**Camera quadcopter, 370 mm class**

**Who and why**
A hobby brand wants a ready-to-fly quadcopter for people who own a small action camera and want steady pictures from the air. It is made under contract and sold boxed, in the brand's black and yellow.

**Flight**
- 370 mm between opposite motors.
- 27 minutes of hover on 155 W with the standard camera, from 11.1 V packs that suit the brand's charger.
- Payload: 360 g at the camera, on top of the standard camera.
- Up to 1.4 kg ready to fly, camera included.
- Holds place and height when the sticks are released.

**Camera**
- 59 x 41 x 21 mm, 74 g, with its own cell. Controls are on its front and top, sockets on its sides, and the video socket is on its back.
- Aims from level to straight down; setting it before take-off is enough.
- At least 15 mm clear of flat ground at any aim.
- At most a fifth of the rotors' vibration in hover may reach the standard camera.
- If the vibration isolation fails, the camera stays with the aircraft.

**Use**
- Fits a case of 340 x 340 x 230 mm, propellers off.
- Pack, camera and propellers change without tools.
- Spare motors fit the hobby pattern: M3 on a 16 x 19 mm cross.
- The pilot sees by day which way it points, and at dusk where it is.
- Works from 0 to 40 °C, on damp grass and in dew; not in rain.
- Survives touchdown at 1 m/s.
- Radio: 2.4 GHz control, and 5.8 GHz video at no more than 25 mW.

**Making**
- 20,000 a year.
- Mid-priced: cost matters, but not at the expense of flight time.
- The maker moulds and assembles consumer electronics. Assembly is by hand; there is no paint line and no plastic welding.

# The design

**What the aircraft has to lift**

1. **Two weights.** I budget 1,190 g with the standard camera. The payload makes it 1,550 g. Each rotor then carries 1.19 x 9.81 / 4 = 2.9 N, or 3.8 N loaded.

2. **Energy.** 155 W x 0.45 h = 70 Wh. A 5,000 mAh pack at 11.1 V holds 55.5 Wh and is empty after 21 minutes at that power. A 7,000 mAh pack holds 77.7 Wh and leaves a tenth in reserve. It weighs 380 g and measures 135 x 43 x 32 mm, so the body is built round it. The brand has yet to confirm that its charger suits the pack's XT60 and balance plugs and its capacity.

**Rotors that just miss each other**

3. **Propeller size.** A square with a 370 mm diagonal puts the motors 262 mm apart. Propellers of 240 mm leave 22 mm between tips; 254 mm would leave 8 mm. At equal thrust the ideal power goes as one over the diameter, so 203 mm propellers would need 18 % more.

4. **Motor.** The propeller gives 3 N at 5,300 rpm and 0.04 N m, which is 22 W at the shaft or 89 W for four. A 2212 outrunner of 920 rpm a volt drives it directly.
   - It gives 0.0104 N m an ampere. Hover with payload needs 0.04 x 3.8 / 3 = 0.051 N m, against 0.07 lasting and 0.15 peak.
   - At 8,000 rpm a rotor lifts 6.7 N. Four lift 26.8 N against 15.2 N of loaded weight, a ratio of 1.8. That takes 0.09 N m, so full throttle is for seconds only.
   - Two 4 x 9 x 4 mm bearings, 12.5 mm apart between centres, carry the shaft. A circlip under the lower one takes the lift.

5. **Propellers off by hand.** Each screws onto an M6 stud whose hand makes it tighten as it runs. The blades are PA6-GF30, moulded round a grooved and knurled brass nut.

**A body that is also the arms**

6. **Two shells.** Plates with tube arms and a cover would need clamps at every arm. Two PC-ABS shells with 1.8 mm walls, parted at one level seam, form fuselage, arms and motor pods together. Sixteen screws from below close them. Under each motor seat a 0.8 mm steel plate spreads the four M3 screws over the plastic.

7. **Colour without paint.** Yellow ASA panels are bonded into recesses, long on the front arms and short on the rear, so the nose can be told by day. Clear PC lenses under the pods cover four white lights for dusk.

**Camera ahead, battery behind**

8. **Under the belly.** On the nose, about 95 mm ahead of centre, the payload would move the centre of mass by 360 x 95 / 1,550 = 22 mm and load the front rotors 17 % more. Under the belly it hangs 31 mm ahead: 7 mm and 6 %. The pack's middle sits 11 mm behind centre, which roughly balances the standard camera and its mount.

9. **Pack through the tail.** The camera occupies the belly and the GPS the top, so the pack slides in from behind. The bay is 45.4 x 34.6 mm, which takes a pack swollen by 8 % in thickness. The door has a hinge below and a sprung tongue above.

**Keeping the buzz out of the picture**

10. **Soft, not motorised.** A stabilised gimbal would add motors, a board and mass. The aim may be set on the ground, so I hang the cradle on four hollow silicone balls. I estimate that it rings at 25 Hz, to be tested. Against the rotors' 88 Hz it would pass 1 / ((88/25)² - 1), about 9 %. The price is that the picture leans with the aircraft.

11. **A second hold.** Nylon pins run through the two rear balls. Their 12 mm heads and 11 mm washers can't pass the plates' 9 mm eyes, even if the rubber is gone.

12. **Tilt by friction.** Two 1.5 mm rubber washers are squeezed by 0.3 mm at the pivots. Aimed straight down, camera and payload turn the cradle with 0.434 x 9.81 x 0.026 = 0.11 N m. I expect about 0.15 N m of friction, to be tested.

**Current, compass and heat**

13. **Short power paths.** The main board lies over the battery tray and feeds each arm through a 20 A fuse. A speed controller lies in each arm, over slots that let air in. It limits current to 15 A and throttles back at 90 °C.

14. **Compass in a leg.** A single lead with 14 A makes 140 µT at 20 mm, nearly three times the Earth's field. In a front strut the compass is over 100 mm from the pack, where the same lead makes at most 28 µT, and the return lead cancels most of that. The two aerials go in the rear struts. The legs are open, ribbed PA6 channels with 2.1 mm walls.

15. **Dew.** A kerb on the deck keeps water from the canopy's seam off the holes, each lens has a drain, and the boards are varnished.

**How the pieces are made**

- *Shells, tray, door, canopy, panels, lenses, legs, propellers, mount:* injection moulded, since 20,000 a year pays for the tools. Main walls have at least 0.6° of draft. Left and right versions come from mirrored tools.
- *Dampers:* moulded silicone, stripped off the core.
- *Motor bases, bells, flux rings, shafts, propeller nuts, pivot bushes:* turned, because they are round and must run true.
- *Motor plates and shield foil:* stamped. *Pads, film and friction washers:* die-cut.
- *Circuit boards:* etched, reflowed and varnished.
- *Bought:* stator and magnet sets, bearings, pack, radio modules, GPS, compass, plugs and screws.

**Order of assembly**

1. Build and balance the motors; screw them to the lower shell from below, over their plates.
2. Add the light boards, then the speed controllers, and plug in the phases.
3. Bond the aerials and compass into the legs; pass their plugs through the belly and screw on the legs.
4. Fit the tray with main board and radio modules. Connect the arm feeds and tie the video lead.
5. Dress the upper shell with panels, GPS and canopy, and screw it down. A loop in the GPS lead lets it be lifted again for service.
6. Snap on the lenses; hang the door on its long screw; slide in the pack.
7. Screw the upper damper plate with its balls and pins under the belly. Pull on the cradle, then push on the safety washers.
8. Clip in the camera, plug in its video lead and spin on the propellers.

Every lead is soldered on the bench and only plugged in on the aircraft.

**Check against the brief**

| Target | Verdict |
|---|---|
| 370 mm class | Met: 370.5 mm |
| Case 340 x 340 x 230 mm | Met: about 300 x 300 x 201 mm |
| 1.4 kg | Not shown until weighed: 1,190 g budgeted; adding up the pieces gives an estimated 1,267 g, only 133 g under |
| 27 min on 155 W | Missed by estimate: 170 W at 1,267 g, with no reserve; hover power to be tested |
| 360 g payload | Met for thrust: 26.8 N against 16.0 N at the estimated 1,627 g, 1.7 to 1; hover falls to about 17 min with a tenth in reserve |
| Holds place and height | GPS, compass and barometer fitted; to be tested |
| Camera fit | Met: 0.2 to 0.4 mm a side |
| Level to straight down | Met: 9° up to 92° down; holding under payload to be tested |
| 15 mm ground clearance | Met: 22 mm, about 20 mm with the balls stretched by the payload |
| A fifth of the vibration | To be tested; estimate 9 % |
| Camera retained | Second load path fitted; the jerk when it catches is to be tested |
| No tools for pack, camera, propellers | Met: a fingernail lifts the door's tongue, the camera's strap unclips, and the propellers unscrew by hand |
| Motor pattern | Met: 16 x 19 mm, M3 |
| Seen by day and at dusk | To be tested; the lights are all white and don't show heading |
| 0 to 40 °C, dew | Missed by estimate at 40 °C with payload, where the controllers throttle back; the rest to be tested |
| Touchdown at 1 m/s | To be tested |
| Radio | Met for the bands, 2.4 and 5.8 GHz; the video sender is rated right at the 25 mW limit, so its output must be measured, and set lower if it is over |
| No paint or plastic welding | Met |
| Cost | Not costed; moulds, bought parts and hand assembly have to be priced before release |

**Weak spots, and what must change**

- With full payload the balls stretch by about 1.6 mm, and the safety washers hang only 2 mm clear. A sharp move will make them touch and pass vibration. The pins must be longer, by as much as loaded flights show.
- I estimate 84 °C at a controller in hover, in still air of 45 °C. The payload raises its current from 4.3 to 5.4 A, and its heat by about the square: even in air of 40 °C that gives 40 + 39 x (5.4 / 4.3)² = 102 °C. At 90 °C it throttles back, and the loaded aircraft could come down on someone. The airflow has to be measured, and the controllers given transistors of low enough resistance to stay below 90 °C.
- At 1,267 g, hover would need about 155 x (1,267 / 1,190)^1.5 = 170 W. The pack would then last 77.7 / 170 h, or 27 minutes, with no reserve. The plastic mouldings must together lose 1,267 - 1,190 = 77 g through thinner walls, though not under the yellow panels, where recesses of 0.8 mm leave only 1.0 mm; the bending and touchdown tests must bear this out.
- The pack has no cut-out, since that could drop the aircraft. It must be unplugged after each flight. Forgotten, it drains too deep in time, even though the processor warns, switches lights and modules off and sleeps. It can then catch fire when next charged, so the charger, which guards each cell by the balance lead, must be shown before release to refuse such a pack.
- The arms' stiffness across the screwed seam needs a bending test.

The model that follows still lacks the new transistors, the longer pins and the thinner walls. The transistors and the proof of the charger hold up its release; the pins and walls must be settled before the moulds are cut.

design.py (build123d, millimetres) builds the pieces and their assembly, and ends with product, the parts list, where each made piece names the folder of its shop programs. Its other words: bodies: what moves as one, the first standing still; joins: how the copies of a body hold; joints: a tree, each at 0 in the pose drawn; after: joints that move first; holds_by: the pair that keeps a setting, or hand, or load; flexible: thin and springy; stops: copies that meet at the end of a range; cables: drawn only; order: each copy with the way it comes from, and how far; show: about six seconds of the product at work; limbs: a latch, tab or flap that bends as part of its piece; yearly: how many are made in a year; spec: the ratings, loads, sizes and flows of such a product; drives: what moves each axis; tools: tool points with their payload; balances: it walks, flies, swims or balances. Part 1 of 3:

FILE: design.py
"""Camera quadcopter of the 370 mm class, with a damped camera cradle."""

import math
from functools import cache

from build123d import *


# ---- Airframe. The nose points to -y; heights count from the seam between the shells.
SEAM = 165  # above the floor
MOTOR = 131  # rotor axes from the middle, in x and in y
WALL, COVE = 1.8, 0.9  # and the radius of inside corners
DRAFT, PIN_DRAFT = 1.0, 0.6
SHUT_OFF, NOTCH_DRAFT = 5, 3  # where steel shuts on steel: steps of a parting, and the edges of notches
POD_R, POD_TOP, POD_BOTTOM, POD_BORE, POD_BLEND = 19.2, 14, -16.3, 29.6, 6
BELLY = -30

# Shape of a section from the seam to its crown or keel: lean at the seam, fullness of the flank, fullness of the crown.
BLUFF, ROUND, GABLED, FLARED, BOWL = (0.06, 0.7, 0.7), (0.08, 0.6, 0.58), (0.22, 0.5, 0.42), (0.25, 0.5, 0.4), (0.16, 0.7, 0.5)
# An arm from root to pod: seam on the nose side, seam on the waist side, crown, keel, shape above, shape below.
ARM = [
    ((41, 60.5), (54, 13), (26, 36, 20.5), (23, 38, BELLY), GABLED, FLARED),
    ((50, 63), (63, 29), (45, 43, 17), (43, 45, -17), GABLED, FLARED),
    ((65, 72), (77, 48), (66, 57, 14), (65, 58, -11.3), GABLED, ROUND),
    ((80, 84), (92, 65), (85, 74, 12), (84, 75, -10.6), GABLED, ROUND),
    ((94, 97), (106, 81), (100, 88, 11), (99, 90, -11), GABLED, ROUND),
    ((106, 109.5), (119.5, 95), (112, 101, 10), (112, 103, -12), GABLED, ROUND),
    ((112.5, 119), (131, 106.5), (121, 111, 10), (121, 112, -14), GABLED, ROUND),
    ((114, 130), (141, 118), (127.5, 124, 11), (127.5, 124, -15), BLUFF, ROUND),
]
# The fuselage from the centre line to an arm's root: seam, crown, keel, shape above, shape below.
NOSE = [
    ((0, -84), (0, -76, 15.5), (0, -60, BELLY), ROUND, BOWL),
    ((16, -83), (12, -75.5, 15.5), (11, -60, BELLY), ROUND, BOWL),
    ((27, -80), (18.5, -73, 16.5), (19, -59, BELLY), ROUND, BOWL),
    ((32, -73), (21, -65, 18), (22, -55, BELLY), ROUND, BOWL),
    ((35.5, -65), (23.5, -51, 19.5), (23, -48, BELLY), ROUND, BOWL),
]
TAIL = [
    ((0, 99), (0, 60, 20.5), (0, 78, BELLY), BLUFF, BLUFF),
    ((17, 98), (9, 59.5, 20.5), (11, 77.5, BELLY), BLUFF, BLUFF),
    ((30, 92), (17, 57, 20.5), (20, 75, BELLY), BLUFF, BLUFF),
    ((34, 80), (21.5, 52, 20.5), (23, 66, BELLY), BLUFF, BLUFF),
    ((36, 67), (24, 45, 20.5), (23, 53, BELLY), ROUND, BOWL),
]
WAIST = ((52, 0), (27, 0, 21), (23, 0, BELLY), GABLED, FLARED)
CORNERS = [(-1, -1), (1, -1), (1, 1), (-1, 1)]
DIAGONAL = MOTOR * math.sqrt(2)
PODS = [Location((sx * MOTOR, sy * MOTOR), math.degrees(math.atan2(sy, sx))) for sx, sy in CORNERS]  # +x points outward
GAP = 0.15  # seam round every cover
GATE_POCKET = (6, 0.6)  # width and depth; in the shells, for the gate vestiges of canopy and lenses

# ---- Canopy and inlays
COCKPIT = [(0, -78.5), (14, -78), (21.5, -74.5), (24, -62), (26.5, -47), (29.3, -12), (29.3, 15), (27, 43), (20, 59), (0, 63)]
DECK, DECK_BREAK, DECK_NOSE = 19.1, -30, (-84, 12)  # the deck is level behind the break and falls to the nose
# Canopy: y, edge (x, z), shoulder crease (x, z), height of the centre crease.
CANOPY = [(-82, (24, 13.8), (9, 15), 15.4), (-58, (26, 18.6), (11.5, 24), 25.6), (-34, (29.5, 20), (14, 29.2), 32), (-10, (30.5, 20.4), (15.3, 31.3), 35),
          (14, (30.5, 20.4), (15.3, 31.4), 35.5), (40, (28, 20.2), (13, 29.5), 32.5), (66, (21, 19.4), (8, 20.8), 21.2)]
CANOPY_WALL = 1.6
CANOPY_SCREWS, CANOPY_PILOTS = [(0, -27), (0, 42)], (31.3, 30.3)  # places and the heights that their holes reach
KERB, KERB_AT, KERB_CORNER, KERB_WALL = (44, 78, 2.5), (0, 7.5), 14, 1.2  # keeps water from the canopy's seam off the deck's holes
RECESS, INLAY_BED, INLAY_PROUD = 0.8, 0.75, 0.3
FRONT_INLAY = [(42, -77), (29.6, -72), (32, -58), (33.6, -34), (62, -46), (76, -36), (121.5, -90), (100, -119)]
REAR_INLAY = [(76, 94), (84, 86.5), (108, 86.5), (116, 79), (139, 103), (132, 109.5), (109, 109.5), (101, 116)]
REAR_VENTS, REAR_VENT = [(104, 93), (109.5, 98.5), (107, 90), (112.5, 95.5)], (5, 1.2)  # through inlay and shell
INLAY_GATES, INLAY_GATE_POCKET = {"front": (93.7, -67.4), "rear": (95.9, 98.5)}, (1.8, 0.5)  # under the edge at the seam; the lower rim is sunk for their vestiges
BAND = [(-25.4, -90), (25.4, -90), (28.4, -47), (-28.4, -47)]
BAND_FOOT = 5.3

# ---- Lenses
LENS_TOP, LENS_START, LENS_WALL = -6, 93, 1.4  # the tail starts this far out along the diagonal
POD_POCKET, POD_RING = 32.4, (15.9, 17.1, 1.5)
TAB_WIDTH, TAB_THICK, BARB, LEDGE = 5, 1.2, 0.45, 1.2  # the tail's tabs catch on ledges, which gives them length to bend
SNAP_ROOM = 0.2  # past the square catches; the sloped ones draw the lens tight
LENS_GATE = -6  # across the end of the tail
DRAIN = 1.5  # in the lowest point of a lens
PRY_NOTCH, PRY_AT = (6, 0.9), -56  # in the rim of the tail, on the waist side
# Snap tabs: place along and across the diagonal from the motor axis, way that the barb points (-1: to the waist), height of the face it catches.
LENS_TABS = [(0, 14.6, 1, 0), (0, -14.6, -1, 0), (-66, -3.6, 1, 0), (-66, -11.8, -1, 0)]

# ---- Screws for plastics and their bosses
SMALL, SMALL_PILOT, SMALL_CLEAR, SMALL_BOSS = 2.2, 1.75, 2.5, 4.4
LARGE, LARGE_PILOT, LARGE_CLEAR, LARGE_BOSS = 2.9, 2.3, 3.3, 5.8
WELL, TOWER, SOCKET = 4.8, 7.2, 1.2
# Screws from below: x, y, height at which the two bosses meet.
SHELL_SCREWS = [(sx * x, sy * y, z) for x, y, z in ((113, 103, -1.6), (97, 86.5, -0.4), (47, 23, 1)) for sx, sy in CORNERS] + [(sx * x, y, z) for x, y, z in ((13, -70, 2.5), (28.3, 62, 4)) for sx in (-1, 1)]
TRAY_SCREWS = [(sx * 28.3, sy * 20, -5) for sx, sy in CORNERS]

# ---- Battery bay and door
BATTERY, BATTERY_AT = (43, 135, 32), (0, 11, -27.4)  # placed by the middle of its underside
BATTERY_FRONT, BATTERY_REAR = (BATTERY_AT[1] + way * BATTERY[1] / 2 for way in (-1, 1))
PULL_TAB, PULL_TAB_Z = (16, 14.5, 0.4), -9.6
BATTERY_LEADS = {"red": -23, "black": -19.5}  # heights at which they leave a rear corner of the pack, to sweep up to the plug in a wide bow
BAY, FLARE = (45.4, 34.6), (10, 3)  # takes a pack that is oversize or has swollen 8 %; length and spread of its lead-in
RAILS, RAIL_WIDTH, RAIL_ENDS = 15, 3, (-54, 76)
VENTS, VENT = range(6, 66, 6), (20, 2)
MOUTH = 80
HINGE, HINGE_R, HINGE_LENGTH, KNUCKLE = (0, 82, -32.6), 2.4, 19, 8
DOOR_OPEN, DOOR_RIBS = 229, range(-15, 16, 6)  # the door hangs free, and can swing on until it lies on the belly
LATCH = [(87.4, 14.2), (84.5, 17.2), (MOUTH, 19.1), (72, 20.3)]  # underside of the door's tongue, root to catch: y, z
LATCH_BACK = [(90.7, 14.2), (85.5, 18.4), (80.5, 20.6), (72, 21.8), (68, 22)]  # its back, 1.5 above, root to tip
LATCH_WIDTH, LATCH_SLIT, LATCH_BARB, LATCH_LIFT, NAIL_GAP = 12, 1.3, 1.2, 5, 3.5
LATCH_ROOT, LATCH_CATCH, LATCH_TIP = LATCH[0][1] + 0.4, LATCH[-1][0], LATCH_BACK[-1][0]
PAD, PAD_CORNER, PAD_FITTED, PADS_Z = (36, 14, 6), 2, 4.5, (-8.5, -18)  # one at each end of the pack
TRAY_WALL, TRAY_ROUND, TRAY_FOOT, TRAY_WINDOW, TRAY_WINDOWS = 1.5, 0.8, -16, (28, 22), (-36, 0)
TRAY_HALF, TRAY_ROOF, TRAY_ENDS = BAY[0] / 2, BATTERY_AT[2] + BAY[1], (BATTERY_FRONT - PAD_FITTED, 76)
POWER_LEAD, COMB, COMB_Y = 3.4, (1.2, 6, 4.5), 54  # 12 AWG; ribs on the tray pinch the socket's leads, and take a pull off the board
PLUG, PLUG_PITCH, PLUG_AT = (15.6, 16, 8.1), 7.2, (4, 83, 0)  # XT60, loose on its leads in the hollow of the door
GRIP, GRIPS = (1.8, 0.7), (-5.6, -2.4)  # grooves in the socket's flanks: width and depth, places from its middle
BALANCE, BALANCE_AT = (5.7, 7.7, 12.4), (-23, 83, -14)  # JST XH, four poles

# ---- Boards and modules
BOARD_THICK, BOARD_HOLE = 1.6, 2.4
MAIN_BOARD, MAIN_CORNER, MAIN_Z = (64, 84), 3, 10.2
MAIN_FEEDS, MAIN_INLET = [(27, 37), (28, 31.5)], (4.6, 31)  # pads for the leads of an arm's socket and of the battery's
MAIN_SIGNAL, MAIN_LIGHT = (18.5, 38.5), (11.5, 38.5)  # an arm's JST SH sockets
MAIN_SOCKETS = {"receiver": (-28.5, 0), "video": (28.5, 0), "gps": (-11, 19), "compass": (28.5, -9)}
SPEED_BOARD, SPEED_CORNER, SPEED_AT, SPEED_TURN = (48, 17), 1, (54, 46.5, -2.4), 42
SPEED_SCREW, SPEED_RIBS, SPEED_LEDGE = (1, 0), (-6, 20), 1.2
SPEED_FEEDS, SPEED_SIGNAL = [(-21.8, 6), (-21.8, -6)], (-22.6, 0)
SPEED_VENT, SPEED_VENTS = (11, 1.8), [(12, y) for y in (1.5, -1.5, -4.5)]  # under the transistors, on the keel and its waist side
PHASE_PLUG, PHASE_SOCKET = (11.7, 8, 5.2), 11  # MR30: the plug as far as it stands out, and the socket's length
PHASE_PITCH, PHASE_PINS, PHASE_HOLE = 3.5, 13.25, 1.9  # the socket's pins, from its mouth
FEED_PLUG, FEED_PITCH, FEED_X, FEED_Z = (10.2, 10, 5.2), 5, (35.8, 41.8), -3  # XT30, each half as mated; two pairs lie on edge in each waist
FEED_RIBS, FEED_RIB_FOOT = (-5, 5), 31.3  # they seat the pairs; places along the fuselage, and their inner end
SPEED_PLACES = [Location((sx * SPEED_AT[0], sy * SPEED_AT[1], SPEED_AT[2]), sy * (SPEED_TURN if sx > 0 else 180 - SPEED_TURN)) for sx, sy in CORNERS]
LIGHT_BOARD, LIGHT_THICK, LIGHT_Z, LIGHT_SCREWS, LIGHT_PADS = 25, 1, -7, [(0, 9), (0, -9)], [(-9.4, 1.25), (-9.4, -1.25)]
LIGHT_HOLE, LIGHT_HOLE_AT = 5.2, (-12.2, 0)  # passes the light's plug, 4.9 across corners
FILM, FOIL = 0.25, 0.2
COVER_D, COVER_HOLES = 26, [(place, SMALL_BOSS + 0.3) for place in LIGHT_SCREWS] + [((LIGHT_PADS[0][0] + 0.9, 0), 5)]
GPS, GPS_AT, SHIELD, SHIELD_CORNER = (28, 28, 7), (0, 5), (40, 44), 3
RADIO, RADIO_Z = (26, 16, 4.5), -6
COMPASS, AERIAL, LEAD_INSET = (16, 6, 2.6), (20, 6, 1), 2.2  # inside the struts, away from the battery's current
DECK_HOLE, DECK_HOLE_AT = (10, 5), (-9, 32)
BREATHER, BREATHERS = 6, {"deck": (0, -20), "belly": (0, -4)}  # vents for the barometer
LEAD_HOLE, STRUT_HOLES = 6.5, [(32.5, 41.5), (-32.5, 41.5), (32.5, -41.5)]  # pass the plugs of the two aerials and of the compass, 5.7 across corners
VIDEO_LEAD, VIDEO_HOLE, VIDEO_PLUG, VIDEO_PLUG_AT = 2, (27, -9), (6, 14, 7), (20.5, -2)  # the plug is placed on the camera's back
GROMMET_HOLE, GROMMET_PANEL, GROMMET_BORE, GROMMET_D, GROMMET_FLANGE = 5, 1.5, 3, 8, 1.5
TIE, TIE_HEAD = (2.5, 1), (5, 4.7, 3.6)

# ---- Legs. Rows from the root to the middle of the skid: y of the front and of the rear half, z, tilt of the section, width, inner x, outer x.
LEG = [(-43, 43, -6, 0, 21, 22, 49), (-44, 44, -18, 0, 21, 23, 59), (-45, 45, -27, 0, 20, 30, 66), (-47, 46, -33, 0, 19, 46, 70), (-51, 48, -40, 0, 17, 57.5, 73.8),
       (-59, 52, -49, 0, 15.5, 66, 80), (-67, 56, -60, 0, 14, 72, 84.7), (-75, 62, -76, 0, 13, 77, 89), (-81, 67, -98, 0, 12, 82, 94), (-83, 70, -122, 0, 12, 86.3, 98.3),
       (-82.5, 70.5, -141, 0, 12, 90, 102.3), (-80, 68, -154, 40, 12, 95.3, 109), (-70, 58, -158, 85, 12, 102.5, 115.5), (-46, 34, -158.9, 90, 12, 104, 115.5), (-6, -6, -159, 90, 12, 104, 115.5)]
LEG_WALL, LEG_RIB = 2.1, 1.3
LEG_WEB, LEG_WEB_THICK, LEG_SCREWS = -24.5, 2.4, [(40, 46), (48, 46), (42.4, -41.7), (48.4, -46)]  # the front pair stands clear of the dampers
STRUT_RIBS, RIB_INSET, BED_ENDS, SKID_RIBS = LEG[6:11], 4, LEG[8:10], (-52, -28, 19)
CREASE, CREASE_DEPTH = [(45.5, -22), (53, -24), (59.5, -27), (65, -31), (70, -36.5), (72.5, -41.5), (74, -46)], 0.5  # x, z: the gusset above it lies a little deeper than the bow
HOOKS, HOOK_X, HOOK_WIDTH, PRONG = (-4, 42), 98.8, 4, 1.8

# ---- Motor: a 2212 outrunner, heights from its foot
BELL_D, RING_BORE, RING_FOOT, RING_TOP = 28, 26, 5.5, 20
BELL_RIM, BELL_CONE, PROP_SEAT, SEAT_D = 20.8, (7.5, 25), 26, 12
STUD, STUD_LENGTH, STUD_PITCH, STUD_NECK = 6, 10, 1, 4.6  # M6
HUB_D, HUB_FOOT, SPIGOT_FOOT, SPIGOT_BORE = 10, 16.5, 18.2, 23.6
BELL_ROOMS = [(SPIGOT_BORE / 2, 20.6), (9.4, 22.3)]  # radius and ceiling of the two steps over the winding
WINDOWS, WINDOW_R, WINDOW_CORNER, SPOKE = 6, (6.4, 11.6), 1.7, 2.6
SHAFT, SHAFT_ENDS, SHAFT_FLAT, FLAT_LENGTH, SHAFT_DRILL = 4, (-2, 24), 0.3, 2.6, 3.8
GRUB, GRUB_LENGTH, GRUB_Z, GRUB_WAY = 2.5, 3, 21.8, 3
CLIP_GROOVE, CLIP_THICK, CLIP_D = 3.2, 0.6, 7  # DIN 6799
BEARING = (4, 9, 4)  # 684
BEARINGS_Z = (0, HUB_FOOT - BEARING[2])
CHAMFER = 0.3
BASE_D, BASE_THICK, BASE_NOTCH, TUBE_D, STATOR_STEP, TUBE_BORE = 25.6, 3.5, 9, 11, 12.4, 7.8
MOTOR_SCREWS = [tuple(Vector(r, 0).rotate(Axis.Z, a))[:2] for r, a in ((8, 45), (9.5, 135), (8, 225), (9.5, 315))]  # M3 on the standard 16 x 19 cross
STATOR_D, STACK, STATOR_Z, SLOTS, POLES, MAGNET = 22, 12, 6, 12, 14, 1.5
SHAFT_PLAY, HUB_BORE = 0.007, 3.98  # the shaft is g5: it slides in the bearings, and is tight in the bell
BEARING_PRESS, BOND, RING_BOND = 0.007, 0.06, 0.02  # on diameter; the bearings' seats are M7
PUTTY, PUTTY_Z, PUTTY_ARC = (0.9, 2), 18.4, 60  # as much and where the balancing machine asks, to G6.3
MOTOR_PLATE, MOTOR_PLATE_THICK, MOTOR_PLATE_CORNER, MOTOR_PLATE_NOTCH = 19.2, 0.8, 1.5, (5.4, 3.3)  # spreads the screws' 0.35 N m over the plastic seat
MOTOR_PLATE_HOLES = [((0, 0), 6)] + [(place, 3.4) for place in MOTOR_SCREWS]

# ---- Propeller, anticlockwise; heights from its seat. Blade: radius, leading edge (y, z), trailing edge (y, z), thickness.
BLADE = [(4, (4.5, 7), (-5, 3.4), 3.4), (17, (7.5, 7.4), (-11, 1.7), 2.8), (31, (10, 8), (-17.5, 0.4), 2.4), (48, (10, 8.4), (-16.5, 1.8), 2.1), (67, (9.5, 8.7), (-13, 3.7), 1.8),
         (86, (8.5, 9), (-9.5, 5.6), 1.5), (104, (6.5, 9.3), (-6.5, 7.2), 1.25), (114, (4, 9.3), (-4.5, 8.1), 1.1), (120, (0.5, 9.2), (-2.5, 8.8), 1.05)]
CAMBER = 0.06  # rise of the section's poles, as a share of its chord
BLADE_EDGE = 0.85  # the thinnest edge that fills
SPINNER = [(7.6, 0), (8, 6.1), (7.3, 10.5), (5.9, 14.3), (4.1, 17.3), (2, 19.4), (0, 20)]
NUT_D, NUT_KNURL, NUT_LENGTH, NUT_TAPPED, NUT_DRILLED = 9, 8, 16.5, 11.5, 14  # a blind insert
NUT_GROOVE, NUT_GROOVE_D = (3, 5), 7.8
NUT_OUTSIDE = [(0, 0), (NUT_D / 2, 0), (NUT_D / 2, NUT_GROOVE[0]), (NUT_GROOVE_D / 2, NUT_GROOVE[0]), (NUT_GROOVE_D / 2, NUT_GROOVE[1]), (NUT_D / 2, NUT_GROOVE[1]), (NUT_D / 2, NUT_KNURL), (3.8, 12.5), (1.5, NUT_LENGTH), (0, NUT_LENGTH)]
PROP_TURNS = [135, 45, 135, 45]

# ---- Camera mount
MOUNT_Y, DAMPER_PITCH = -28, (76, 48)
DAMPERS = [(sx * DAMPER_PITCH[0] / 2, sy * DAMPER_PITCH[1] / 2) for sx, sy in CORNERS]
MOUNT_SCREWS, DRIVER_WAY = [(sx * 19, sy * 12.5) for sx, sy in CORNERS], 5.6
PLATE_THICK, UPPER_PLATE, LOWER_EARS, LOWER_MIDDLE = 2.8, -39.4, -54.4, -46.6  # top faces
COLLAR_D, COLLAR_TOP, TAB_HALF, TAB_ENDS = 9.6, -32, 4.6, (-49.5, -32.5)
EAR_R, EYE, EYE_RECESS = 9, 9, (13.4, 1.3)  # the recess takes a damper's lower lip
BALL_D, BALL_SEAT, FLANGE_D, FLANGE_TOP, DAMPER_BORE = 18.6, 14, 13, 5.5, 6.4
BALL_GROOVES, FLANGE_GROOVE, GROOVE_R = [(8.9, -5.8), (9.45, -7.6)], 2.8, 0.55
BALL_WALL, BALL_SHOULDER = 1.3, 5.5  # in silicone of 30 Shore A the camera rings at 25 Hz, under a third of the rotors' 88
SAFETY_HEAD, SAFETY_STEM, SAFETY_BARB, SAFETY_SLIT, SAFETY_PLAY = (12, 1.2), 3.5, 4.5, (1.4, 9), 2  # pins that catch the cradle if the dampers pull out
SAFETY_WASHER = (3.7, 11, 0.8)  # ISO 7093 M3.5
SAFETY_CATCH = LOWER_EARS - UPPER_PLATE - PLATE_THICK - SAFETY_PLAY - SAFETY_WASHER[2]
BLOCK, BLOCK_FOOT, BLOCK_WALL = (32.6, 16), -63, 2
NUT_TRAP, TRAP_WALL, TRAP_TOP = (3, 5.1), 1.2, -54.2  # for a hanger's M2.5 nut
TILT_AXIS, TILT_RANGE = (0, -31, -89), [-9, 92]
HANGER_SCREW_Z, HANGER_PEG_Z, PEG = -57.4, -52.6, 2.2
# Hanger seen from the front: x of its inner and outer faces, z.
HANGER = [(16.3, 20.4, -50), (16.3, 20.4, -62.5), (19, 22.8, -65), (19.2, 23, -71), (24.4, 28.4, -77), (24.4, 28.4, -93)]
HANGER_EYE, HANGER_HUB = 3.2, 4.4
PIVOT, PIVOT_CLEAR, PIVOT_INSERT = 2.5, 2.7, 3.5  # M2.5
CAMERA, CAMERA_AT, LENS_AT = (59, 21, 41), (0, -0.5, -26), (15.7, 7.3)  # its middle from the tilt axis, its lens from its middle
DISPLAY, DISPLAY_AT, BUTTON, BUTTON_AT, LAMP, LAMPS_AT = (13.6, 17.4), (-17, 5.4), 9.4, (-17.3, -11), 4.2, [(-7.3, -8), (-7.3, -15)]
SHUTTER, SHUTTER_X = (10, 0.8), -17  # the button on the camera's top
SCALLOP, SCALLOP_CORNER, SCALLOP_X = (17, 12), 5, 15  # in the frame's top, each side of the strap; one is the finger's way to the shutter button
FRAME_WALL, FRAME_PLAY, FRAME_FRONT = 1.7, 0.3, -6.5
FRAME_ROUND, CAMERA_EDGE = 0.9, 0.5  # the seat's inside corner, and the camera's broken edges that clear it
FRAME_BACK = CAMERA_AT[1] + CAMERA[1] / 2 + FRAME_WALL
FRAME_SIZE = [CAMERA[k] + 2 * (FRAME_PLAY + FRAME_WALL) + 0.3 for k in (0, 2)]  # at the front
BUSH_D, BUSH_FLANGE, EAR_BORE = 3.8, (6, 1), 4
WASHER, WASHER_D, WASHER_SQUEEZE = 1.5, 6.4, 0.3
EAR_INSIDE, EAR_OUTSIDE, EAR_TOP = HANGER[-1][1] + WASHER - WASHER_SQUEEZE, 31.5, 3.2
BUSH_LENGTH = EAR_OUTSIDE - HANGER[-1][1]
STRAP_WIDTH, STRAP_THICK, STRAP_BARB, STRAP_TIP = 7.6, 2.2, 1.5, 4.2
THUMB_Z = CAMERA_AT[2] + LENS_AT[1]
STRAP_PAD, STRAP_PAD_CORNER, STRAP_GAP = (6, 26, 2), 1, 1.35
STRAP_FRONT = CAMERA_AT[1] - CAMERA[1] / 2 - STRAP_GAP


def flip(point, sx, sy=1):
    return Vector(sx * point[0], sy * point[1], *point[2:])


def on_bezier(p, t):
    return p[0] * (1 - t) ** 3 + p[1] * 3 * t * (1 - t) ** 2 + p[2] * 3 * t * t * (1 - t) + p[3] * t**3


def arch(seam, top, shape, slope=Vector()):
    """The four poles of a section from the seam to the crown or keel; slope is that of the ridge it ends on."""
    lean, flank, crown = shape
    run = Vector(top.X - seam.X, top.Y - seam.Y)
    return [seam, seam + run * lean + Vector(0, 0, top.Z * flank), top - run * crown - Vector(0, 0, crown * run.dot(slope)), top]


def arm_arches(edge, side, sx, sy):
    """Sections of one flank of an arm, root first: edge 0 is the nose or tail side, 1 the waist side."""
    tops, out = [flip(row[2 if side > 0 else 3], sx, sy) for row in ARM], []
    for k, row in enumerate(ARM):
        way = tops[min(k + 1, len(ARM) - 1)] - tops[max(k - 1, 0)]
        slope = Vector(way.X, way.Y) * (way.Z / (way.X**2 + way.Y**2)) if k else Vector()
        out.append(arch(flip(row[edge], sx, sy), tops[k], row[4 if side > 0 else 5], slope))
    return out


def bays(side):
    """The sections of the four flanks, each from one pod to the next: nose, right waist, tail, left waist."""
    def across(rows, signs):
        return [arch(flip(r[0], s), flip(r[1 if side > 0 else 2], s), r[3 if side > 0 else 4]) for r, s in zip(rows, signs)]

    middles = [across(NOSE[:0:-1] + NOSE, [-1] * 4 + [1] * 5), across([WAIST], [1]), across(TAIL[:0:-1] + TAIL, [1] * 4 + [-1] * 5), across([WAIST], [-1])]
    return [arm_arches(k % 2, side, *CORNERS[k])[::-1] + middles[k] + arm_arches(k % 2, side, *CORNERS[(k + 1) % 4]) for k in range(4)]


def sunk(bay, depth, side):
    """The same sections, depth under the surface; each stays in its own upright plane."""
    out = []
    for k, p in enumerate(bay):
        before, after = bay[max(k - 1, 0)], bay[min(k + 1, len(bay) - 1)]
        inward, moves = Vector(p[3].X - p[0].X, p[3].Y - p[0].Y).normalized(), []
        for t in (0, 1 / 3, 2 / 3, 1):
            up = (on_bezier(p, t + 0.001) - on_bezier(p, t - 0.001)).normalized()
            normal = (on_bezier(after, t) - on_bezier(before, t)).cross(up).normalized()
            way = {0: inward, 1: Vector(0, 0, -side)}.get(t, inward * (up.Z * side) - Vector(0, 0, up.dot(inward) * side))
            level = t == 1 and len(ARM) - 1 <= k <= len(bay) - len(ARM)
            moves.append(way * (depth if level else depth / abs(way.dot(normal))))
        a, b, c, d = moves
        out.append([q + m for q, m in zip(p, (a, (a * -5 + b * 18 - c * 9 + d * 2) / 6, (a * 2 - b * 9 + c * 18 - d * 5) / 6, d))])
    return out


def faired(rows):
    """Pole nets of the patches that run smoothly through the rows."""
    last = len(rows) - 1
    ways = [[(b - a) / (6 if 0 < k < last else 3) for a, b in zip(rows[max(k - 1, 0)], rows[min(k + 1, last)])] for k in range(last + 1)]
    return [[list(rows[k]), [p + w for p, w in zip(rows[k], ways[k])], [p - w for p, w in zip(rows[k + 1], ways[k + 1])], list(rows[k + 1])] for k in range(last)]


def sewn(faces):
    solid = Solid(Shell(faces))
    return solid if solid.volume > 0 else Solid(solid.wrapped.Reversed())


@cache
def fairing(side, depth):
    """Fuselage and arms above (side 1) or below (-1) the seam, depth under the outer surface."""
    flanks, root = [sunk(bay, depth, side) for bay in bays(side)], len(ARM) - 1
    faces, seam, deck = [], [], []
    for bay, following in zip(flanks, flanks[1:] + flanks[:1]):
        for k in range(len(ARM)):
            bay[-1 - k][3] = following[k][3]
    for bay, following in zip(flanks, flanks[1:] + flanks[:1]):
        nets = faired(bay)
        for net, near, at, far in ((nets[root - 1], 2, 3, 0), (nets[root], 1, 0, 3), (nets[-root - 1], 2, 3, 0), (nets[-root], 1, 0, 3)):
            step = (net[far][3] - net[at][3]) / 3  # ridge and deck meet in a corner
            net[near][3] = net[at][3] + Vector(step.X, step.Y)
        faces += [Face.make_bezier_surface(net) for net in nets]
        tip = Edge.make_line(bay[-1][0], following[0][0])
        faces.append(Face(Wire([Edge.make_bezier(*bay[-1]), Edge.make_bezier(*following[0]), tip])))
        seam += [*(Edge.make_bezier(*(row[0] for row in net)) for net in nets), tip]
        deck += [[row[3] for row in net] for net in nets[root:-root]]
    if side > 0:
        hatch = [[Vector(p.X / 2, p.Y / 2, 26 - depth) for p in poles] for poles in deck]
        faces += [Face.make_bezier_surface([a, b]) for a, b in zip(deck, hatch)]
        deck = hatch
    return sewn([*faces, Face(Wire(seam)), Face(Wire([Edge.make_bezier(*poles) for poles in deck]))])


@cache
def pod(side, depth):
    r = POD_R - depth
    with BuildPart() as part:
        with BuildSketch(Plane.XZ) as profile:
            with BuildLine():
                if side > 0:
                    top = POD_TOP - depth
                    ThreePointArc((r, 0), (r - 0.65, top / 2), (r - 2, top))
                    Polyline((r - 2, top), (0, top), (0, 0), (r, 0))
                else:
                    low = POD_BOTTOM + depth
                    Bezier((r, 0), (r - 0.3, 0.78 * low), (0.72 * r, low), (3, low))
                    Polyline((3, low), (0, low), (0, 0), (r, 0))
            make_face()
            if side > 0:
                fillet(profile.vertices().group_by(Axis.Y)[-1].sort_by(Axis.X)[-1], max(2 - depth, 0.6))
        revolve(axis=Axis.Z)
    return part.part


@cache
def skin(side, depth=0.0):
    """Half of the whole airframe, its arms blended into the pods."""
    with BuildPart() as part:
        add(fairing(side, depth))
        with Locations(*PODS):
            add(pod(side, depth))
        if side < 0 or depth <= RECESS:
            curves = [(edge, edge @ 0.5) for edge in part.edges().filter_by(GeomType.BSPLINE)]
            fillet([edge for edge, p in curves if abs(p.Z) > 0.05 and math.hypot(abs(p.X) - MOTOR, abs(p.Y) - MOTOR) < POD_R - depth + 0.1], POD_BLEND + depth)
    return part.part


def swept(sections):
    """A solid through sections, each a closed chain of curves given by their poles."""
    faces = [Face.make_bezier_surface(net) for curves in zip(*sections) for net in faired(curves)]
    return sewn(faces + [Face(Wire([Edge.make_bezier(*curve) for curve in end])) for end in (sections[0], sections[-1])])


def post(x, y, foot, head, d, draft=DRAFT):
    """A drafted pin, d across at the height head, that widens toward the height foot."""
    plane = Plane((x, y, head), z_dir=(0, 0, foot - head))
    return Solid.make_cone(d / 2, d / 2 + abs(foot - head) * math.tan(math.radians(draft)), abs(foot - head), plane) if draft else Solid.make_cylinder(d / 2, abs(foot - head), plane)


def pilot(x, y, mouth, floor, d):
    """A cored hole for a thread-forming screw, d across halfway down."""
    return post(x, y, mouth, floor, d - abs(mouth - floor) * math.tan(math.radians(PIN_DRAFT)), PIN_DRAFT)


def bar(x, y, z, draft=0.0):
    """A block between pairs of coordinates; with draft it narrows from the first height to the second."""
    inset, (x0, x1), (y0, y1) = abs(z[1] - z[0]) * math.tan(math.radians(draft)), sorted(x), sorted(y)
    if not draft:
        return Solid.make_box(x1 - x0, y1 - y0, abs(z[1] - z[0]), Plane((x0, y0, min(z))))
    foot, head = ([(x0 + i, y0 + i, h), (x1 - i, y0 + i, h), (x1 - i, y1 - i, h), (x0 + i, y1 - i, h)] for i, h in ((0, z[0]), (inset, z[1])))
    return sewn([Face(Wire.make_polygon(side)) for side in (foot, head, *([foot[k - 1], foot[k], head[k], head[k - 1]] for k in range(4)))])


def prism(corners, foot, head, grow=0.0):
    """An upright prism over a polygon, grown all round."""
    with BuildPart() as part:
        with BuildSketch(Plane.XY.offset(foot)):
            with BuildLine():
                Polyline(*corners, close=True)
            make_face()
            if grow:
                offset(amount=grow, kind=Kind.INTERSECTION)
        extrude(amount=head - foot, dir=(0, 0, 1))
    return part.part


def above_deck(depth):
    with BuildPart() as part:
        with BuildSketch(Plane.YZ):
            with BuildLine():
                nose = (DECK_NOSE[0], DECK_NOSE[1] - depth)
                TangentArc((DECK_BREAK, DECK - depth), nose, tangent=(-1, 0))
                Polyline(nose, (-130, nose[1]), (-130, 80), (130, 80), (130, DECK - depth), (DECK_BREAK, DECK - depth))
            make_face()
        extrude(amount=80, both=True)
    return part.part


@cache
def cockpit(grow, depth):
    """The canopy's outline, grown all round, from depth under the deck upward."""
    outline = [Vector(p) for p in COCKPIT] + [flip(p, -1) for p in COCKPIT[-2:0:-1]]
    ways = [(outline[(k + 1) % len(outline)] - outline[k - 1]).normalized() for k in range(len(outline))]
    with BuildPart() as part:
        with BuildSketch():
            with BuildLine():
                Spline(*[p + Vector(w.Y, -w.X) * grow for p, w in zip(outline, ways)], periodic=True)
            make_face()
        extrude(amount=45, dir=(0, 0, 1))
        add(above_deck(depth), mode=Mode.INTERSECT)
    return part.part


@cache
def dome(depth):
    """The canopy's four facets, depth under their outer surface."""
    def section(y, edge, shoulder, top):
        a, b, c = Vector(edge[0] - 0.5 * depth, y, edge[1] - depth), Vector(shoulder[0] - 0.3 * depth, y, shoulder[1] - 1.05 * depth), Vector(0, y, top - 1.05 * depth)
        flank, roof, sill = [a, (a + b) / 2 + Vector(0, 0, 0.03 * (b.Z - a.Z)), b], [b, (b + c) / 2 + Vector(0, 0, 0.06 * (c.Z - b.Z)), c], [Vector(a.X + 3, y, 5), a]
        return [sill, flank, roof, *([flip(tuple(p), -1) for p in curve[::-1]] for curve in (roof, flank, sill)), [flip(tuple(sill[0]), -1), sill[0]]]

    return swept([section(*row) for row in CANOPY])


def band_zone(grow):
    with BuildPart() as part:
        add(prism(BAND, 0, 30, grow))
        with BuildSketch(Plane.XZ):
            with BuildLine():
                Polyline((-25.4 - grow, BAND_FOOT - grow), (25.4 + grow, BAND_FOOT - grow), (31, 18), (31, 32), (-31, 32), (-31, 18), close=True)
            make_face()
            fillet(vertices().group_by(Axis.Y)[0], 4)
        extrude(amount=100, mode=Mode.INTERSECT)
    return part.part


def lens_zone(grow, top=LENS_TOP, draft=DRAFT):
    """What a lens takes of an arm, seen from the motor axis."""
    return bar((LENS_START - DIAGONAL - grow, 25), (-30, 30), (top, -25), draft)


def web_face(x, side):
    """Height of the upper (side 1) or lower (-1) face of a leg's drafted web."""
    return LEG_WEB + (side - 1) * LEG_WEB_THICK / 2 + side * (x - LEG_SCREWS[0][0]) * math.tan(math.radians(PIN_DRAFT))


def strut_bed(sx, rear):
    """The plane on which a small board lies inside a front or rear strut; its z points inward."""
    top, foot = (Vector(sx * (row[5] + RIB_INSET), row[rear], row[2]) for row in BED_ENDS)
    along = (foot - top).normalized()
    return Plane((top + foot) / 2, x_dir=along, z_dir=(along * along.X - Vector(1, 0, 0)) * sx)


def handed(corners, sx):
    return [(sx * x, y) for x, y in corners]


def leg_sections(depth=0.0, reach=0.0):
    """Sections of the right leg, front root to rear root; depth lays them under the surface, reach carries them on past the open side."""
    out = []
    for way, rows in ((-1, LEG), (1, LEG[-2::-1])):
        for front, rear, z, tilt, width, inner, outer in rows:
            across = Vector(0, way * math.cos(math.radians(tilt)), -math.sin(math.radians(tilt)))
            slant = 1.25 if z > -45 else 1.05
            at = lambda x, s: Vector(x, front if way < 0 else rear, z) + across * s
            half, top, widest = width / 2 - depth * (1.12 if -80 < z < -35 else 1), outer - depth * slant, inner + 5.5
            lip = half + 0.15 if reach else half - 1.2
            flank = lambda s: [at(widest, s * half), at(top - 0.35 * min(top - widest, 12), s * (half - 0.03 * (top - widest))), at(top, s * half * 0.62), at(top, 0)]
            bevel = lambda s: [at(inner - reach, s * lip), at(inner + 1.5, s * (half + 0.07 if reach else half - 0.1)), at(widest, s * half)]
            out.append([bevel(1), flank(1), flank(-1)[::-1], bevel(-1)[::-1], [bevel(-1)[0], bevel(1)[0]]])
    return out


def blade_sections():
    out = []
    for r, lead, trail, thick in BLADE:
        a, b, up = Vector(r, *lead), Vector(r, *trail), Vector(0, 0, 1)
        camber, swell, edge = CAMBER * (a - b).length, (thick - BLADE_EDGE) * 2 / 3, up * (BLADE_EDGE / 2)
        side = lambda s: [a + edge * s, a + (b - a) * 0.16 + edge * s + up * (camber + 1.3 * swell * s), a + (b - a) * 0.6 + edge * s + up * (camber + 0.7 * swell * s), b + edge * s]
        out.append([side(1), [b + edge, b - edge], side(-1)[::-1], [a - edge, a + edge]])
    return out


# ---- Airframe pieces, all built about the middle of the seam


@cache
def upper_room(depth):
    with BuildPart() as room:
        add(skin(1, depth))
        add(cockpit(GAP + depth, depth), mode=Mode.SUBTRACT)
    return room.part


@cache
def lower_room(depth):
    with BuildPart() as room:
        add(skin(-1, depth))
        with Locations(*PODS):
            add([lens_zone(GAP + depth, LENS_TOP + depth, -DRAFT)], mode=Mode.SUBTRACT)
            add(post(0, 0, -10, 1, POD_POCKET + 2 * depth, 2), mode=Mode.SUBTRACT)
    return room.part


def rear_vents():
    with BuildPart() as vents:
        with BuildSketch():
            with Locations(*REAR_VENTS):
                SlotOverall(*REAR_VENT, rotation=45)
        extrude(amount=20)
    return vents.part


def canopy_gate_pocket():
    (width, depth), end = GATE_POCKET, COCKPIT[-1][1]
    return bar((-width / 2, width / 2), (end - 1, end + GAP + depth), (DECK, DECK + 3), -DRAFT)


def make_upper_shell():
    with BuildPart() as room:
        add(upper_room(WALL))
        add([post(x, y, 24, z, SMALL_BOSS) for x, y, z in SHELL_SCREWS], mode=Mode.SUBTRACT)
    with BuildPart() as recesses:
        add([prism(handed(outline, sx), -1, 25, GAP) for outline in (FRONT_INLAY, REAR_INLAY) for sx in (-1, 1)] + [band_zone(GAP)])
        add(skin(1, RECESS), mode=Mode.SUBTRACT)
    with BuildPart() as openings:
        add([post(sx * MOTOR, sy * MOTOR, POD_TOP + 1, 8, POD_BORE) for sx, sy in CORNERS])
        add([pilot(x, y, z - 1, z + 8.4, SMALL_PILOT) for x, y, z in SHELL_SCREWS] + [post(x, y, 22, 15, SMALL_CLEAR, 0) for x, y in CANOPY_SCREWS] + [post(*BREATHERS["deck"], 22, 15, BREATHER, 0)])
        add([bar((-50, 50), (MOUTH, 110), (-5, 30)), bar((-LATCH_WIDTH / 2 - 0.4, LATCH_WIDTH / 2 + 0.4), (LATCH_TIP - NAIL_GAP, LATCH_CATCH), (15, 25))])
        with BuildSketch(Plane((*DECK_HOLE_AT, 15))):
            SlotOverall(*DECK_HOLE)
        extrude(amount=7)
        add([rear_vents(), mirrored(rear_vents()), canopy_gate_pocket()])
    with BuildPart() as shell:
        add(skin(1))
        add(cockpit(GAP, 0), mode=Mode.SUBTRACT)
        add(recesses.part, mode=Mode.SUBTRACT)
        add(room.part, mode=Mode.SUBTRACT)
        add([post(x, y, 1, z, SMALL_BOSS) for x, y, z in SHELL_SCREWS if z < 0])
        with BuildSketch(Plane((*KERB_AT, DECK + KERB[2]))):
            RectangleRounded(*KERB[:2], KERB_CORNER)
            offset(amount=-KERB_WALL, mode=Mode.SUBTRACT)
        extrude(amount=-KERB[2] - 0.3)
        add(openings.part, mode=Mode.SUBTRACT)
    return shell.part


def tab_slot(along, across, way, catch):
    return bar((along - TAB_WIDTH / 2 - 0.3, along + TAB_WIDTH / 2 + 0.3), sorted((across + way * 0.05, across - way * (TAB_THICK + BARB + 0.3))), (LENS_TOP - 0.5, catch + 0.5))


def tab_ledge(along, across, way, catch):
    """Stands on the arm's floor beside a tab's slot."""
    return bar((along - TAB_WIDTH / 2, along + TAB_WIDTH / 2), sorted((across + way * 0.05, across + way * (LEDGE + 0.1))), (LENS_TOP + WALL - 0.1, catch), PIN_DRAFT)


def lens_gate_pocket(hand):
    (width, depth), end = GATE_POCKET, LENS_START - DIAGONAL
    return bar((end - GAP - depth, end + 1), (hand * LENS_GATE - width / 2, hand * LENS_GATE + width / 2), (LENS_TOP, LENS_TOP - 8), -DRAFT)


def inlay_gate_pockets():
    d, depth = INLAY_GATE_POCKET
    return [post(sx * x, y, 1, -depth, d, SHUT_OFF) for x, y in INLAY_GATES.values() for sx in (-1, 1)]


def battery_rail(x):
    """Its rear end is a ramp."""
    (front, rear), floor = RAIL_ENDS, BELLY + WALL
    return Plane.YZ * prism([(front, BELLY), (rear, BELLY), (rear, floor), (rear - FLARE[0] / 2, BATTERY_AT[2]), (front, BATTERY_AT[2])], x - RAIL_WIDTH / 2, x + RAIL_WIDTH / 2)


def speed_vents(hand):
    with BuildPart() as vents:
        with BuildSketch(Plane.XY.offset(-3)):
            with Locations(*[(x, hand * y) for x, y in SPEED_VENTS]):
                SlotOverall(*SPEED_VENT)
        extrude(amount=-15)
    return vents.part


def feed_ribs(sx):
    """A bed for the two pairs of feed plugs in a waist: two notched ribs across it, and one along each pair."""
    with BuildPart() as ribs:
        add([bar((sx * FEED_RIB_FOOT, sx * 52), (y - 0.75, y + 0.75), (BELLY, FEED_Z), 0.5) for y in FEED_RIBS])
        add([bar((sx * x - 0.8, sx * x + 0.8), (-FEED_PLUG[1], FEED_PLUG[1]), (BELLY, FEED_Z), 0.5) for x in FEED_X])
        add(bar((sx * (FEED_X[0] - FEED_PLUG[2] / 2 - GAP), sx * 55), (-15, 15), (FEED_Z - FEED_PLUG[0] / 2, 0)), mode=Mode.SUBTRACT)
    return ribs.part


def speed_ribs():
    """Two ribs across an arm, notched for the edges of a speed controller."""
    with BuildPart() as ribs:
        add([bar((x - 0.75, x + 0.75), (-14, 14), (-19, 1.4), 0.5) for x in SPEED_RIBS])
        for half, floor in ((SPEED_BOARD[1] / 2 + GAP, 0), (SPEED_BOARD[1] / 2 - SPEED_LEDGE, -2.8)):
            add(bar((-25, 25), (-half, half), (floor, 3)), mode=Mode.SUBTRACT)
    return ribs.part


def hinge_bore(d, x0=-HINGE_LENGTH, x1=HINGE_LENGTH):
    return Plane.YZ * post(*HINGE[1:], x0, x1, d, 0)


def hinge_lug(x0, x1):
    with BuildPart() as lug:
        with BuildSketch(Plane.YZ.offset(x0)):
            with Locations(HINGE[1:]):
                Circle(HINGE_R)
            Polygon((HINGE[1] - 10, BELLY + 0.8), (HINGE[1] - 0.9, HINGE[2] - 2.2), HINGE[1:], (MOUTH, BELLY - 0.8), (MOUTH, BELLY + 0.8), align=None)
        extrude(amount=x1 - x0)
    return lug.part


def pod_openings():
    """Under and through a motor's seat, about its axis."""
    with BuildPart() as part:
        add(post(0, 0, LIGHT_Z - 1, -WALL, POD_POCKET))
        fillet(part.edges().group_by(Axis.Z)[-1], COVE)
        add([post(x, y, 0, LIGHT_Z, SMALL_BOSS) for x, y in LIGHT_SCREWS], mode=Mode.SUBTRACT)
        add([pilot(x, y, -8, -0.9, SMALL_PILOT) for x, y in LIGHT_SCREWS])
        add([post(x, y, -3, 1, d, 0) for (x, y), d in [((0, 0), CLIP_D + 1.5), (LIGHT_HOLE_AT, LIGHT_HOLE)] + [(p, LARGE_CLEAR) for p in MOTOR_SCREWS]])
    return part.part


def pod_ring():
    """The rib that centres the upper pod."""
    inner, outer, height = POD_RING
    with BuildPart() as ring:
        with BuildSketch(Plane.XZ):
            Polygon((inner, 0), (outer, 0), (outer - 0.2, height), (inner + 0.1, height), align=None)
        revolve(axis=Axis.Z, revolution_arc=140)
    return ring.part.rotate(Axis.Z, -70)


def grommet_well(wall=0.0):
    """The flat seat of the video lead's grommet, grown by wall."""
    return post(*VIDEO_HOLE, -24, BELLY + GROMMET_PANEL - wall, GROMMET_D + 1.2 + 2 * wall)


def make_lower_shell():
    towers = SHELL_SCREWS + TRAY_SCREWS
    mounts = [(x, y + MOUNT_Y) for x, y in MOUNT_SCREWS]
    legs, hands = handed(LEG_SCREWS, -1) + LEG_SCREWS, [sx * sy for sx, sy in CORNERS]
    tabs = [(place, (along, hand * across, hand * way, catch)) for place, hand in zip(PODS, hands) for along, across, way, catch in LENS_TABS]
    with BuildPart() as room:
        add([lower_room(WALL), grommet_well()])
        add([post(x, y, BELLY, z + SOCKET, TOWER) for x, y, z in towers] + [post(x, y, BELLY, -10, LARGE_BOSS) for x, y in legs], mode=Mode.SUBTRACT)
        add([battery_rail(x) for x in (-RAILS, RAILS)] + [feed_ribs(sx) for sx in (-1, 1)], mode=Mode.SUBTRACT)
        with Locations(*SPEED_PLACES):
            add([speed_ribs(), post(*SPEED_SCREW, -20, 0, SMALL_BOSS)], mode=Mode.SUBTRACT)
        add([place * tab_ledge(*tab) for place, tab in tabs if tab[0]], mode=Mode.SUBTRACT)
    with BuildPart() as openings:
        add([post(x, y, BELLY - 2, z - WALL, WELL) for x, y, z in towers] + [post(x, y, z + 2, z, SMALL_BOSS + 0.2, 5) for x, y, z in towers] + [post(x, y, z - 3, z + 1, SMALL_CLEAR, 0) for x, y, z in towers])
        add([pilot(x, y, LEG_WEB - 1, -11.5, LARGE_PILOT) for x, y in legs] + [pilot(x, y, UPPER_PLATE - 1, BELLY + 0.3, LARGE_PILOT) for x, y in mounts])
        add([post(x, y, BELLY - 2, -12, LEAD_HOLE, 0) for x, y in STRUT_HOLES] + [post(*place, BELLY - 2, BELLY + 3, d, 0) for place, d in ((BREATHERS["belly"], BREATHER), (VIDEO_HOLE, GROMMET_HOLE))])
        add([place * pilot(*SPEED_SCREW, 1, -8.5, SMALL_PILOT) for place in SPEED_PLACES] + [place * speed_vents(hand) for place, hand in zip(SPEED_PLACES, hands)])
        add([place * pod_openings() for place in PODS])
        add([place * tab_slot(*tab) for place, tab in tabs] + [place * lens_gate_pocket(hand) for place, hand in zip(PODS, hands)] + inlay_gate_pockets())
        with BuildSketch(Plane.XY.offset(BELLY - 1)):
            with Locations(*[(0, y) for y in VENTS]):
                SlotOverall(*VENT)
        extrude(amount=WALL + 2)
    with BuildPart() as shell:
        add(skin(-1))
        add([place * lens_zone(GAP, draft=-DRAFT) for place in PODS], mode=Mode.SUBTRACT)
        add([post(x, y, -10.5, web_face(abs(x), 1), LARGE_BOSS) for x, y in legs] + [post(x, y, BELLY + 1, UPPER_PLATE, LARGE_BOSS) for x, y in mounts])
        add([place * post(0, 0, LENS_TOP + 1, LIGHT_Z, LIGHT_BOARD, 0) for place in PODS] + [grommet_well(GROMMET_PANEL)])
        add(room.part, mode=Mode.SUBTRACT)
        add(bar((-50, 50), (MOUTH, 110), (-40, 5)), mode=Mode.SUBTRACT)
        add([post(x, y, -0.5, z + SOCKET, TOWER) for x, y, z in towers if z + SOCKET > 0] + [place * pod_ring() for place in PODS]
            + [hinge_lug(KNUCKLE / 2 + 0.25, HINGE_LENGTH / 2), hinge_lug(-HINGE_LENGTH / 2, -KNUCKLE / 2 - 0.25)])
        add([openings.part, hinge_bore(SMALL_PILOT, x1=0), hinge_bore(SMALL_CLEAR, x0=0)], mode=Mode.SUBTRACT)
    return shell.part


def bay_outline(grow, reach=0.0):
    """The bay seen from above, grown at its front and sides; reach carries its flared mouth on."""
    (front, rear), (length, spread), half = TRAY_ENDS, FLARE, TRAY_HALF + grow
    side = [(half, front - grow), (half, rear - length), (half + spread * (1 + reach / length), rear + reach)]
    return side + handed(side[::-1], -1)

def make_battery_tray():
    top, rear, (rib, length, height) = TRAY_ROOF + TRAY_WALL, TRAY_ENDS[1], COMB
    with BuildPart() as bay:
        with BuildSketch(Plane.XY.offset(TRAY_ROOF)):
            Polygon(*bay_outline(0, 2), align=None)
        extrude(amount=TRAY_FOOT - TRAY_ROOF - 1, taper=-PIN_DRAFT)
        roof, front = bay.faces().sort_by(Axis.Z)[-1], bay.faces().sort_by(Axis.Y)[0]
        fillet(roof.edges().sort_by(Axis.Y)[:-1] + front.edges().sort_by(Axis.Z)[1:3], TRAY_ROUND)
    with BuildPart() as tray:
        with BuildSketch(Plane.XY.offset(TRAY_ROOF)):
            Polygon(*bay_outline(TRAY_WALL), align=None)
        extrude(amount=TRAY_FOOT - TRAY_ROOF, taper=PIN_DRAFT)
        add(bay.part, mode=Mode.SUBTRACT)
        with BuildSketch(Plane.XY.offset(TRAY_ROOF)):
            Polygon(*bay_outline(TRAY_WALL), align=None)
            with Locations(*[(0, y) for x, y, z in TRAY_SCREWS[1:3]]):
                SlotOverall(2 * TRAY_SCREWS[1][0] + 7, 7)
            with Locations(*[(0, y) for y in TRAY_WINDOWS]):
                RectangleRounded(*TRAY_WINDOW, 4, mode=Mode.SUBTRACT)
        extrude(amount=TRAY_WALL)
        add(Plane.YZ * prism([(rear - 3, TRAY_ROOF), (rear, TRAY_ROOF), (rear, TRAY_ROOF + 0.6)], -TRAY_HALF, TRAY_HALF), mode=Mode.SUBTRACT)  # lead-in of the roof
        add([post(x, y, TRAY_ROOF, z, SMALL_BOSS) for x, y, z in TRAY_SCREWS] + [post(x, y, top, MAIN_Z, SMALL_BOSS + 0.4) for x, y, z in TRAY_SCREWS])
        flanks = [(sx * MAIN_INLET[0] + way * (POWER_LEAD / 2 - 0.15), way) for sx in (-1, 1) for way in (-1, 1)]
        add([bar((x, x + way * rib), (COMB_Y - length / 2, COMB_Y + length / 2), (top, top + height), PIN_DRAFT) for x, way in flanks])
        add([post(x, y, end, TRAY_ROOF + TRAY_WALL / 2, SMALL_PILOT - 0.1, PIN_DRAFT) for x, y, z in TRAY_SCREWS for end in (z, MAIN_Z)], mode=Mode.SUBTRACT)
    return tray.part


def make_canopy():
    with BuildPart() as room:
        add(dome(CANOPY_WALL))
        add(cockpit(-CANOPY_WALL, 1), mode=Mode.INTERSECT)
        add([post(x, y, 40, 15, SMALL_BOSS) for x, y in CANOPY_SCREWS], mode=Mode.SUBTRACT)
    with BuildPart() as canopy:
        add(dome(0))
        add(cockpit(0, 0), mode=Mode.INTERSECT)
        add(room.part, mode=Mode.SUBTRACT)
        add([pilot(x, y, DECK - 1, z, SMALL_PILOT) for (x, y), z in zip(CANOPY_SCREWS, CANOPY_PILOTS)], mode=Mode.SUBTRACT)
    return canopy.part


def inlay(zone, *cuts):
    with BuildPart() as part:
        add(skin(1, -INLAY_PROUD))
        add(zone, mode=Mode.INTERSECT)
        add(skin(1, INLAY_BED), mode=Mode.SUBTRACT)
        for cut in cuts:
            add(cut, mode=Mode.SUBTRACT)
    return part.part


def mirrored(piece, about=Plane.YZ):
    with BuildPart() as part:
        add(piece)
        mirror(about=about, mode=Mode.REPLACE)
    return part.part


@cache
def make_front_inlay_right():
    return inlay(prism(FRONT_INLAY, GAP, 25))


def make_front_inlay_left():
    return mirrored(make_front_inlay_right())


@cache
def make_rear_inlay_right():
    return inlay(prism(REAR_INLAY, GAP, 25), rear_vents())


def make_rear_inlay_left():
    return mirrored(make_rear_inlay_right())


def make_nose_band():
    return inlay(band_zone(0), cockpit(GAP, 3))


def tab_catch(way):
    """Root and crest of a catch above the face that it takes. Those on the waist side slope at 45 degrees, and let go when the lens is prised; it then swings off the square ones."""
    return (0, BARB) if way < 0 else (SNAP_ROOM, SNAP_ROOM)


def lens_tab(along, across, way, catch):
    """A snap tab: its notch takes the edge of the shell's slot."""
    root, crest = (catch + rise for rise in tab_catch(way))
    with BuildPart() as tab:
        with BuildSketch(Plane.YZ.offset(along)):
            with BuildLine():
                outline = [(-TAB_THICK - 0.3, -16), (BARB + 0.15, -16), (BARB, LENS_TOP), (0, LENS_TOP), (0, root), (BARB, crest), (BARB, catch + BARB + 0.2), (-0.15, catch + 1.6), (-TAB_THICK, catch + 1.6)]
                Polyline(*[(across + way * y, z) for y, z in outline], close=True)
            make_face()
        extrude(amount=TAB_WIDTH / 2, both=True)
        add(bar((along - TAB_WIDTH / 2, along + TAB_WIDTH / 2), (-30, 30), (-16, 2), PIN_DRAFT), mode=Mode.INTERSECT)
    return tab.part


def pry_notch():
    return bar((PRY_AT - PRY_NOTCH[0] / 2, PRY_AT + PRY_NOTCH[0] / 2), (-30, -8), (LENS_TOP + 0.5, LENS_TOP - PRY_NOTCH[1]), 5)


@cache
def make_lens_a():
    """About its motor axis: the lens of the rear right and front left arms."""
    with BuildPart() as room:
        add(PODS[2].inverse() * skin(-1, LENS_WALL))
        add(lens_zone(-LENS_WALL, 0), mode=Mode.INTERSECT)
        add([lens_tab(*tab) for tab in LENS_TABS], mode=Mode.SUBTRACT)
    with BuildPart() as lens:
        add(PODS[2].inverse() * skin(-1))
        add(lens_zone(0), mode=Mode.INTERSECT)
        add([room.part, pry_notch(), post(0, 0, POD_BOTTOM - 1, POD_BOTTOM + 3, DRAIN, 0)], mode=Mode.SUBTRACT)
        add([lens_tab(*tab) & bar((-100, 30), (-30, 30), (LENS_TOP, 5)) for tab in LENS_TABS])
    return lens.part


def make_lens_b():
    return mirrored(make_lens_a(), Plane.XZ)


def latch_slot():
    """Its slits widen from the tongue's root to the rim."""
    rear = MOUTH + 14
    side = [(LATCH_WIDTH / 2 + LATCH_SLIT + (LATCH_BACK[0][0] - y) * math.tan(math.radians(NOTCH_DRAFT)), y) for y in (MOUTH - 1, rear + 1)]
    return Plane.XZ * bar((-LATCH_WIDTH, LATCH_WIDTH), (LATCH_ROOT, 25), (-MOUTH, -rear), PIN_DRAFT) & prism(side + handed(side[::-1], -1), 0, 30)


def latch_tongue():
    """Its barb drops into a slot of the upper shell; a nail under its tip lifts it out."""
    half, (catch, z) = LATCH_WIDTH / 2, LATCH[-1]
    with BuildPart() as tongue:
        with BuildSketch(Plane.YZ):
            Polygon(*LATCH_BACK, (LATCH_TIP, z + 0.6), (catch - 1.4, z - LATCH_BARB), (catch - 0.35, z - LATCH_BARB), *LATCH[::-1], align=None)
        extrude(amount=half, both=True, dir=(1, 0, 0))
        add(Plane.XZ * bar((-half, half), (0, 30), (-LATCH_BACK[0][0], -LATCH_TIP), PIN_DRAFT), mode=Mode.INTERSECT)
    return tongue.part


def make_door():
    front = MOUTH + GAP
    with BuildPart() as room:
        add([fairing(1, WALL), fairing(-1, WALL)])
        add([Plane.XZ * bar((x - 0.75, x + 0.75), (BELLY, PADS_Z[1] + PAD[1] / 2), (-100, -BATTERY_REAR - PAD_FITTED), 0.6) for x in DOOR_RIBS], mode=Mode.SUBTRACT)  # they back the pad
    with BuildPart() as door:
        add([fairing(1, 0.0), fairing(-1, 0.0)])
        add(bar((-50, 50), (front, 110), (-40, 30)), mode=Mode.INTERSECT)
        add(latch_slot(), mode=Mode.SUBTRACT)
        add(latch_tongue())
        with BuildSketch(Plane.YZ):
            with Locations(HINGE[1:]):
                Circle(HINGE_R)
            Polygon(HINGE[1:], (HINGE[1] + HINGE_R, HINGE[2]), (HINGE[1] + 4, BELLY + 1.8), (front, BELLY + 1), (front, HINGE[2] + 1), align=None)
        extrude(amount=KNUCKLE / 2, both=True, dir=(1, 0, 0))
        add([room.part, hinge_bore(SMALL_CLEAR)], mode=Mode.SUBTRACT)
    return door.part


def hook_notches(top):
    skid_z, skid_inner = LEG[-1][2], LEG[-1][5]
    with BuildPart() as notches:
        for y in HOOKS:
            with BuildSketch(Plane.XZ.offset(-y)):
                Polygon((HOOK_X + PRONG + 0.15, skid_z - 1.6), (HOOK_X + PRONG + 1, skid_z - 2.7), (skid_inner - 1.7, skid_z - 2.7), (skid_inner - 0.8, skid_z - 1.6), (skid_inner - 0.65, skid_z + 6), (skid_inner - 0.65, top + 0.1),
                        (HOOK_X + PRONG, top + 0.1), (HOOK_X + PRONG, skid_z + 6), align=None)
            extrude(amount=HOOK_WIDTH, both=True)
    return notches.part
